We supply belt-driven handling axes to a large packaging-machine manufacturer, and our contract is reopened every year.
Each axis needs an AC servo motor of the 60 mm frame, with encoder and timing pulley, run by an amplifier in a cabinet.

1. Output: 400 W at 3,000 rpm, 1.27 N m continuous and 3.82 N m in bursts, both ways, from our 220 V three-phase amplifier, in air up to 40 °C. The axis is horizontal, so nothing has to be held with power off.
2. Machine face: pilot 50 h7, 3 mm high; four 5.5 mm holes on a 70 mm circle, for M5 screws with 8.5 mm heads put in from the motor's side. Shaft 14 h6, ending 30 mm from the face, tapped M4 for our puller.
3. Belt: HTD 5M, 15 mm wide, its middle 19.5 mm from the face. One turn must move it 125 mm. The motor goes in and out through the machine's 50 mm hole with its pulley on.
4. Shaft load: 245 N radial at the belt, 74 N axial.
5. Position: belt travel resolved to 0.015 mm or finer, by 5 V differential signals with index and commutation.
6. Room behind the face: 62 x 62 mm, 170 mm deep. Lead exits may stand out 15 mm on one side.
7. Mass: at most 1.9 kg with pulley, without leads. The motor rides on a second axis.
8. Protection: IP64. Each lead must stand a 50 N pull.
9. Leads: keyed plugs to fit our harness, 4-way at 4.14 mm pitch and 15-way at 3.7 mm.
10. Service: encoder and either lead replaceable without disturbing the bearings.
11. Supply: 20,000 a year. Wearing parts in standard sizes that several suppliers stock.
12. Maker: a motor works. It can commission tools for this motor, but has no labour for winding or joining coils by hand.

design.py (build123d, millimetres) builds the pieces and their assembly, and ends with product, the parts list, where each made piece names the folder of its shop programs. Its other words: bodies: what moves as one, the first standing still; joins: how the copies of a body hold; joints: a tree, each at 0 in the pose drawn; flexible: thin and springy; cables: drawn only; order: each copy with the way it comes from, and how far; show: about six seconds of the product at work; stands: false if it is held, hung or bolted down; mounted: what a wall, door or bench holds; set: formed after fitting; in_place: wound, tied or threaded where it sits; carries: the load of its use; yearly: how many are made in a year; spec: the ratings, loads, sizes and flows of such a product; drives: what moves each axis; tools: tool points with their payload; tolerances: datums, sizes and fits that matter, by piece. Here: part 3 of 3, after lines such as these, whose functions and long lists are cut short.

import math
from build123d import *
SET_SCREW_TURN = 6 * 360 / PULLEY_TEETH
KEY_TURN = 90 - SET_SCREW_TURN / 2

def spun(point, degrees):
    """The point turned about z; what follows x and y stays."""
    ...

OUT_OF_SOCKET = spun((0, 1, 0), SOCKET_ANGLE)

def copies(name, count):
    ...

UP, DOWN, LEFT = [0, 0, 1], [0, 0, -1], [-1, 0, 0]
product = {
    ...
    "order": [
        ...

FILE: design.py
        {"group": "encoder", "steps": [
            {"put": ["Encoder body-1", "Encoder board-1", "Encoder hub-1", "Code disc-1"]},
            {"put": ["Flexure-1"], "from": UP, "travel": 5},
            {"put": copies("Encoder screw", 2), "from": UP, "travel": 10},
        ]},
        {"put": ["@encoder"], "from": DOWN, "travel": 20},
        {"put": ["Hub screw-1"], "from": DOWN, "travel": 20},
        {"put": copies("Flexure screw", 2), "from": DOWN, "travel": 35},
        {"put": ["Lead plug-1"], "from": OUT_OF_SOCKET, "travel": 12},
        {"put": ["Encoder cover-1"], "from": DOWN, "travel": 40},
        {"put": copies("Cover screw", 4), "from": DOWN, "travel": 45},
        *[{"put": put, "from": LEFT, "travel": 20} for put in (["Cable saddle-1"], ["Motor plug-1"], ["Power gasket-1"], ["Power outlet-1"], copies("Outlet screw", 2), ["Encoder gasket-1"], ["Encoder outlet-1"], ["Outlet cap-1"], copies("Cap screw", 2), ["Label-1"])],
        {"put": ["Key-1"], "from": spun((1, 0, 0), KEY_TURN), "travel": 10},
        {"group": "pulley", "steps": [
            {"put": ["Pulley-1"]},
            {"put": ["Pulley flange-1"], "from": DOWN, "travel": 8},
            {"put": ["Pulley flange-2"], "from": UP, "travel": 8},
        ]},
        {"put": ["@pulley"], "from": UP, "travel": 25},
        {"put": ["Set screw-1"], "from": spun((1, 0, 0), KEY_TURN), "travel": 15},
        {"put": ["Set screw-2"], "from": spun((1, 0, 0), KEY_TURN + SET_SCREW_TURN), "travel": 15},
        {"put": ["Plug hood-1", "Encoder plug-1"], "from": [0, 1, 0], "travel": 30},
        {"put": copies("Hood screw", 2), "from": [0, -1, 0], "travel": 12},
        {"put": ["Power plug-1"], "from": [0, 1, 0], "travel": 20},
    ],
    "show": [
        *[{"move": {"shaft": angle}, "seconds": 0.6} for angle in (90, 180, 270)],
        {"move": {"shaft": 1080}, "seconds": 2},
        {"move": {"shaft": 0}, "seconds": 2.2},
    ],
    "carries": [{"on": ["Pulley-1"], "newtons": 245, "way": [1, 0, 0]}],
    "stands": False,
    "mounted": ["Front shield-1"],
    "spec": {
        "grams": 1560,
        "volts": 220, "watts": 400, "ip": 64,
        "mates": [["Front shield-1", "PCD 70"], ["Shaft-1", "M4"]],
        "loads": [{"joint": "shaft", "newton_metres": 3.82}, {"on": "Pulley-1", "newtons": 245, "way": [1, 0, 0]}, {"on": "Pulley-1", "newtons": 74, "way": DOWN}],
    },
}
